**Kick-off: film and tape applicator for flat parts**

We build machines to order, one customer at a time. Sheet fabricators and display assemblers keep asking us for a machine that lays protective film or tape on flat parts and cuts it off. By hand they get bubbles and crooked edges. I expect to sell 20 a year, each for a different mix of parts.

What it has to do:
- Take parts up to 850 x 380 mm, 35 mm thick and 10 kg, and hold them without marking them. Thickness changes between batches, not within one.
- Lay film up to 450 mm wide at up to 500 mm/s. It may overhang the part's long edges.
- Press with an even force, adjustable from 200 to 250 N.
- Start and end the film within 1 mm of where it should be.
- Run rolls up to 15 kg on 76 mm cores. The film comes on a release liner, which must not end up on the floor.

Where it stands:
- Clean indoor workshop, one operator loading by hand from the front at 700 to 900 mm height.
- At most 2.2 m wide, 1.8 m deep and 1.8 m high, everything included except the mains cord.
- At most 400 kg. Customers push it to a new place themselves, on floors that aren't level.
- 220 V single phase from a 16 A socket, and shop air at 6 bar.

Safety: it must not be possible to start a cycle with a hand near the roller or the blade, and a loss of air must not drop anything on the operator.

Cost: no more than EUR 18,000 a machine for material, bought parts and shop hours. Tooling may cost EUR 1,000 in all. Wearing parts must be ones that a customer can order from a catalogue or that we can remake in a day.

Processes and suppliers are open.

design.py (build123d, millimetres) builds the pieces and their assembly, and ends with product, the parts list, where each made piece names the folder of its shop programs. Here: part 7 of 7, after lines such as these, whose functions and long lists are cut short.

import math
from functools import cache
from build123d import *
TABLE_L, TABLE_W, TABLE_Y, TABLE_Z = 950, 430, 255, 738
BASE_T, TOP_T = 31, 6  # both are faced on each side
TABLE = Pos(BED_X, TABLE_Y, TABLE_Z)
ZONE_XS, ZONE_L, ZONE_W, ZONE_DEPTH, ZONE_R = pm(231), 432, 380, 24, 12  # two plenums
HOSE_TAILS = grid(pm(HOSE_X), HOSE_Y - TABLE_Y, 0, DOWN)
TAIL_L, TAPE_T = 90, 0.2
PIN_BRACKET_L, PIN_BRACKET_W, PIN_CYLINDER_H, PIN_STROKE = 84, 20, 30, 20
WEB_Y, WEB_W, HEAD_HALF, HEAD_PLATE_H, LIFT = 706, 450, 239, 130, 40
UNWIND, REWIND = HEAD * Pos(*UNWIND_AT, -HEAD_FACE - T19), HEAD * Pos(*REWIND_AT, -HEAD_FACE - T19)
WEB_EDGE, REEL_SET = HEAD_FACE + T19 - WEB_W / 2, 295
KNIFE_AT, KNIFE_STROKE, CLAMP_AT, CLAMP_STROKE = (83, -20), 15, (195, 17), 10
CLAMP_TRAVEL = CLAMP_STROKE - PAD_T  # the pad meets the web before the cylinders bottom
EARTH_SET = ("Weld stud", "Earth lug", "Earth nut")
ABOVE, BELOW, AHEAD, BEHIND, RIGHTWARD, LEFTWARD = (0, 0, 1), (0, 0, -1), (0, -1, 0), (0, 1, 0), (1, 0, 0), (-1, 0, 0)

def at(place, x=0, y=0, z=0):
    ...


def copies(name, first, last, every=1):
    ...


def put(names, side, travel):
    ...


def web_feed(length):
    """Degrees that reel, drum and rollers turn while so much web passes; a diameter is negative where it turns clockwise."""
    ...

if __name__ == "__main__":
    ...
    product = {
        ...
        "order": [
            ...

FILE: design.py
            {"group": "backplate", "steps": [
                {"put": ["Backplate-1"]},
                put(copies("Rivet nut", 11, 26), LEFTWARD, 20),
                put(["DIN rail-1", "DIN rail-2"], LEFTWARD, 20),
                put(["Duct-1", "Duct-2"], LEFTWARD, 20),
                put(["Servo drive-1", "Servo drive-2"], LEFTWARD, 60),
                put(["Mains filter-1"], LEFTWARD, 160),
                put(["Stepper drive-1"], LEFTWARD, 160),
                put(copies("Gear screw", 1, 16), LEFTWARD, 20),
                put(["Breaker-1"], LEFTWARD, 160),
                put(["Contactor-1", "Contactor-2"], LEFTWARD, 160),
                put(["Blower starter-1"], LEFTWARD, 160),
                put(["Safety relay-1"], LEFTWARD, 160),
                put(["Two-hand relay-1"], LEFTWARD, 160),
                put(["Power supply-1"], LEFTWARD, 160),
                put(["Brake controller-1"], LEFTWARD, 160),
                put(["PLC-1"], LEFTWARD, 160),
                put(["Relay block-1"], LEFTWARD, 160),
                put(["Terminal row-1"], LEFTWARD, 160),
            ]},
            {"put": ["@backplate"], "path": [(-14, 0, 0), (0, 0, 56), (-450, 0, 0)]},
            {"put": copies("Backplate screw", 1, 6), "path": [(-200, 0, 0), (0, 0, 50), (-300, 0, 0)]},
            put(["Earth lug-1", "Earth lug-2"], LEFTWARD, 30),
            {"put": ["Earth nut-1", "Earth nut-2"], "path": [(-200, 0, 0), (0, 0, 50), (-300, 0, 0)]},
            put(["Air inlet-1"], RIGHTWARD, 40),
            put(["Air inlet nut-1"], LEFTWARD, 30),
            put(["Air grommet-1", "Air grommet-2"], RIGHTWARD, 20),
            put(["Air unit-1"], RIGHTWARD, 40),
            put(["Air unit screw-1", "Air unit screw-2"], RIGHTWARD, 70),
            put(copies("Rubber mount", 1, 4), ABOVE, 30),
            {"group": "blower", "steps": [
                {"put": ["Blower-1"]},
                put(["Vacuum valve-1"], LEFTWARD, 30),
                put(["Hose clamp-3"], LEFTWARD, 30),
            ]},
            {"put": ["@blower"], "path": [(0, 0, 60), (620, 0, 0)]},
            put(copies("Mount nut", 1, 4), ABOVE, 12),
            put(["Pipe clip-1", "Pipe clip-2"], ABOVE, 30),
            put(copies("Pipe clip screw", 1, 4), ABOVE, 30),
            {"group": "manifold", "steps": [
                {"put": ["Manifold-1"]},
                put(["Hose clamp-4", "Hose clamp-5"], ABOVE, 30),
                put(["Hose clamp-6"], RIGHTWARD, 30),
            ]},
            {"put": ["@manifold"], "path": [(0, 0, 80), (0, -800, 0)]},
            {"group": "left door", "steps": [
                {"put": ["Left door-1"]},
                put(["Weld stud-3"], BEHIND, 20),
                put(["Earth lug-3"], BEHIND, 20),
                put(["Earth nut-3"], BEHIND, 20),
                put(["Isolator switch-1"], BEHIND, 20),
                put(["Isolator plate-1", "Isolator knob-1"], AHEAD, 20),
                put(copies("Isolator screw", 1, 4), AHEAD, 30),
            ]},
            put(["@left door"], AHEAD, 130),
            {"group": "right door", "steps": [
                {"put": ["Right door-1"]},
                *[put([f"{name}-4"], BEHIND, 20) for name in EARTH_SET],
                put(["Button shroud-1", "Button shroud-2"], AHEAD, 20),
                put(["Button bezel-2", "Button bezel-3", "Button cap-2", "Button cap-3"], AHEAD, 60),
                put(["Button contacts-2", "Button contacts-3"], BEHIND, 30),
            ]},
            put(["@right door"], AHEAD, 110),
            {"group": "left back", "steps": [
                {"put": ["Left back-1"]},
                *[put([f"{name}-5"], AHEAD, 20) for name in EARTH_SET],
                put(["Fan-1"], AHEAD, 20),
                put(copies("Fan screw", 1, 4), BEHIND, 20),
                put(["Gland-1"], BEHIND, 20),
                put(["Gland nut-1"], AHEAD, 30),
            ]},
            put(["@left back"], BEHIND, 230),
            {"group": "right back", "steps": [
                {"put": ["Right back-1"]},
                *[put([f"{name}-6"], AHEAD, 20) for name in EARTH_SET],
                put(copies("Fan", 2, 3), AHEAD, 20),
                put(copies("Fan screw", 5, 12), BEHIND, 20),
            ]},
            put(["@right back"], BEHIND, 220),
            put(["Tunnel back-1"], BEHIND, 220),
            {"group": "left side", "steps": [{"put": ["Side panel-1"]}, *[put([f"{name}-7"], RIGHTWARD, 20) for name in EARTH_SET]]},
            put(["@left side"], LEFTWARD, 110),
            {"group": "right side", "steps": [{"put": ["Side panel-2"]}, *[put([f"{name}-8"], LEFTWARD, 20) for name in EARTH_SET]]},
            put(["@right side"], RIGHTWARD, 110),
            put(copies("Panel screw", 5, 12), AHEAD, 20),
            put(copies("Panel screw", 13, 24), BEHIND, 20),
            put(copies("Panel screw", 25, 28), LEFTWARD, 20),
            put(copies("Panel screw", 29, 32), RIGHTWARD, 20),
            put(["Mains plug-1"], BEHIND, 60),
        ],
        "show": [
            {"move": {"left pin": PIN_STROKE, "right pin": PIN_STROKE, "lift": 20}, "seconds": 0.4},
            {"move": {"left pin": 0, "right pin": 0}, "seconds": 0.3},
            {"move": {"Y": WEB_Y - TABLE_Y, "X": 140}, "seconds": 1.4},
            {"move": {"lift": 0}, "seconds": 0.4},
            {"move": web_feed(60), "seconds": 0.6},  # the liner draws the film's end out to the roller
            {"move": {"press": 7.5}, "seconds": 0.3},
            {"move": {"X": 1020, "press roller": -3360, **web_feed(940)}, "seconds": 2.4},
            {"move": {"clamp": CLAMP_TRAVEL, "knife": KNIFE_STROKE}, "seconds": 0.3},
            {"move": {"knife": 0, "X": 1062, "press roller": -3520}, "seconds": 0.3},  # wipes the tail down
            {"move": {"clamp": 0, "press": 0}, "seconds": 0.3},
            {"move": {"X": 0, "Y": 0}, "seconds": 2.4},
        ],
        "spec": {"grams": 300000, "volts": 220, "watts": 1400,
                 "loads": [{"on": "Table top-1", "newtons": 400, "way": BELOW}, {"on": "Unwind spindle-1", "newtons": 150, "way": BELOW, "at": at(UNWIND, z=WEB_EDGE + WEB_W / 2)}],
                 "flows": [{"of": "air", "bar": 0.12, "in": at(TABLE, ZONE_XS[0], 0, BASE_T - 5), "out": at(TABLE * HOSE_TAILS[0], z=TAIL_L - 3), "bore": 12}]},
    }
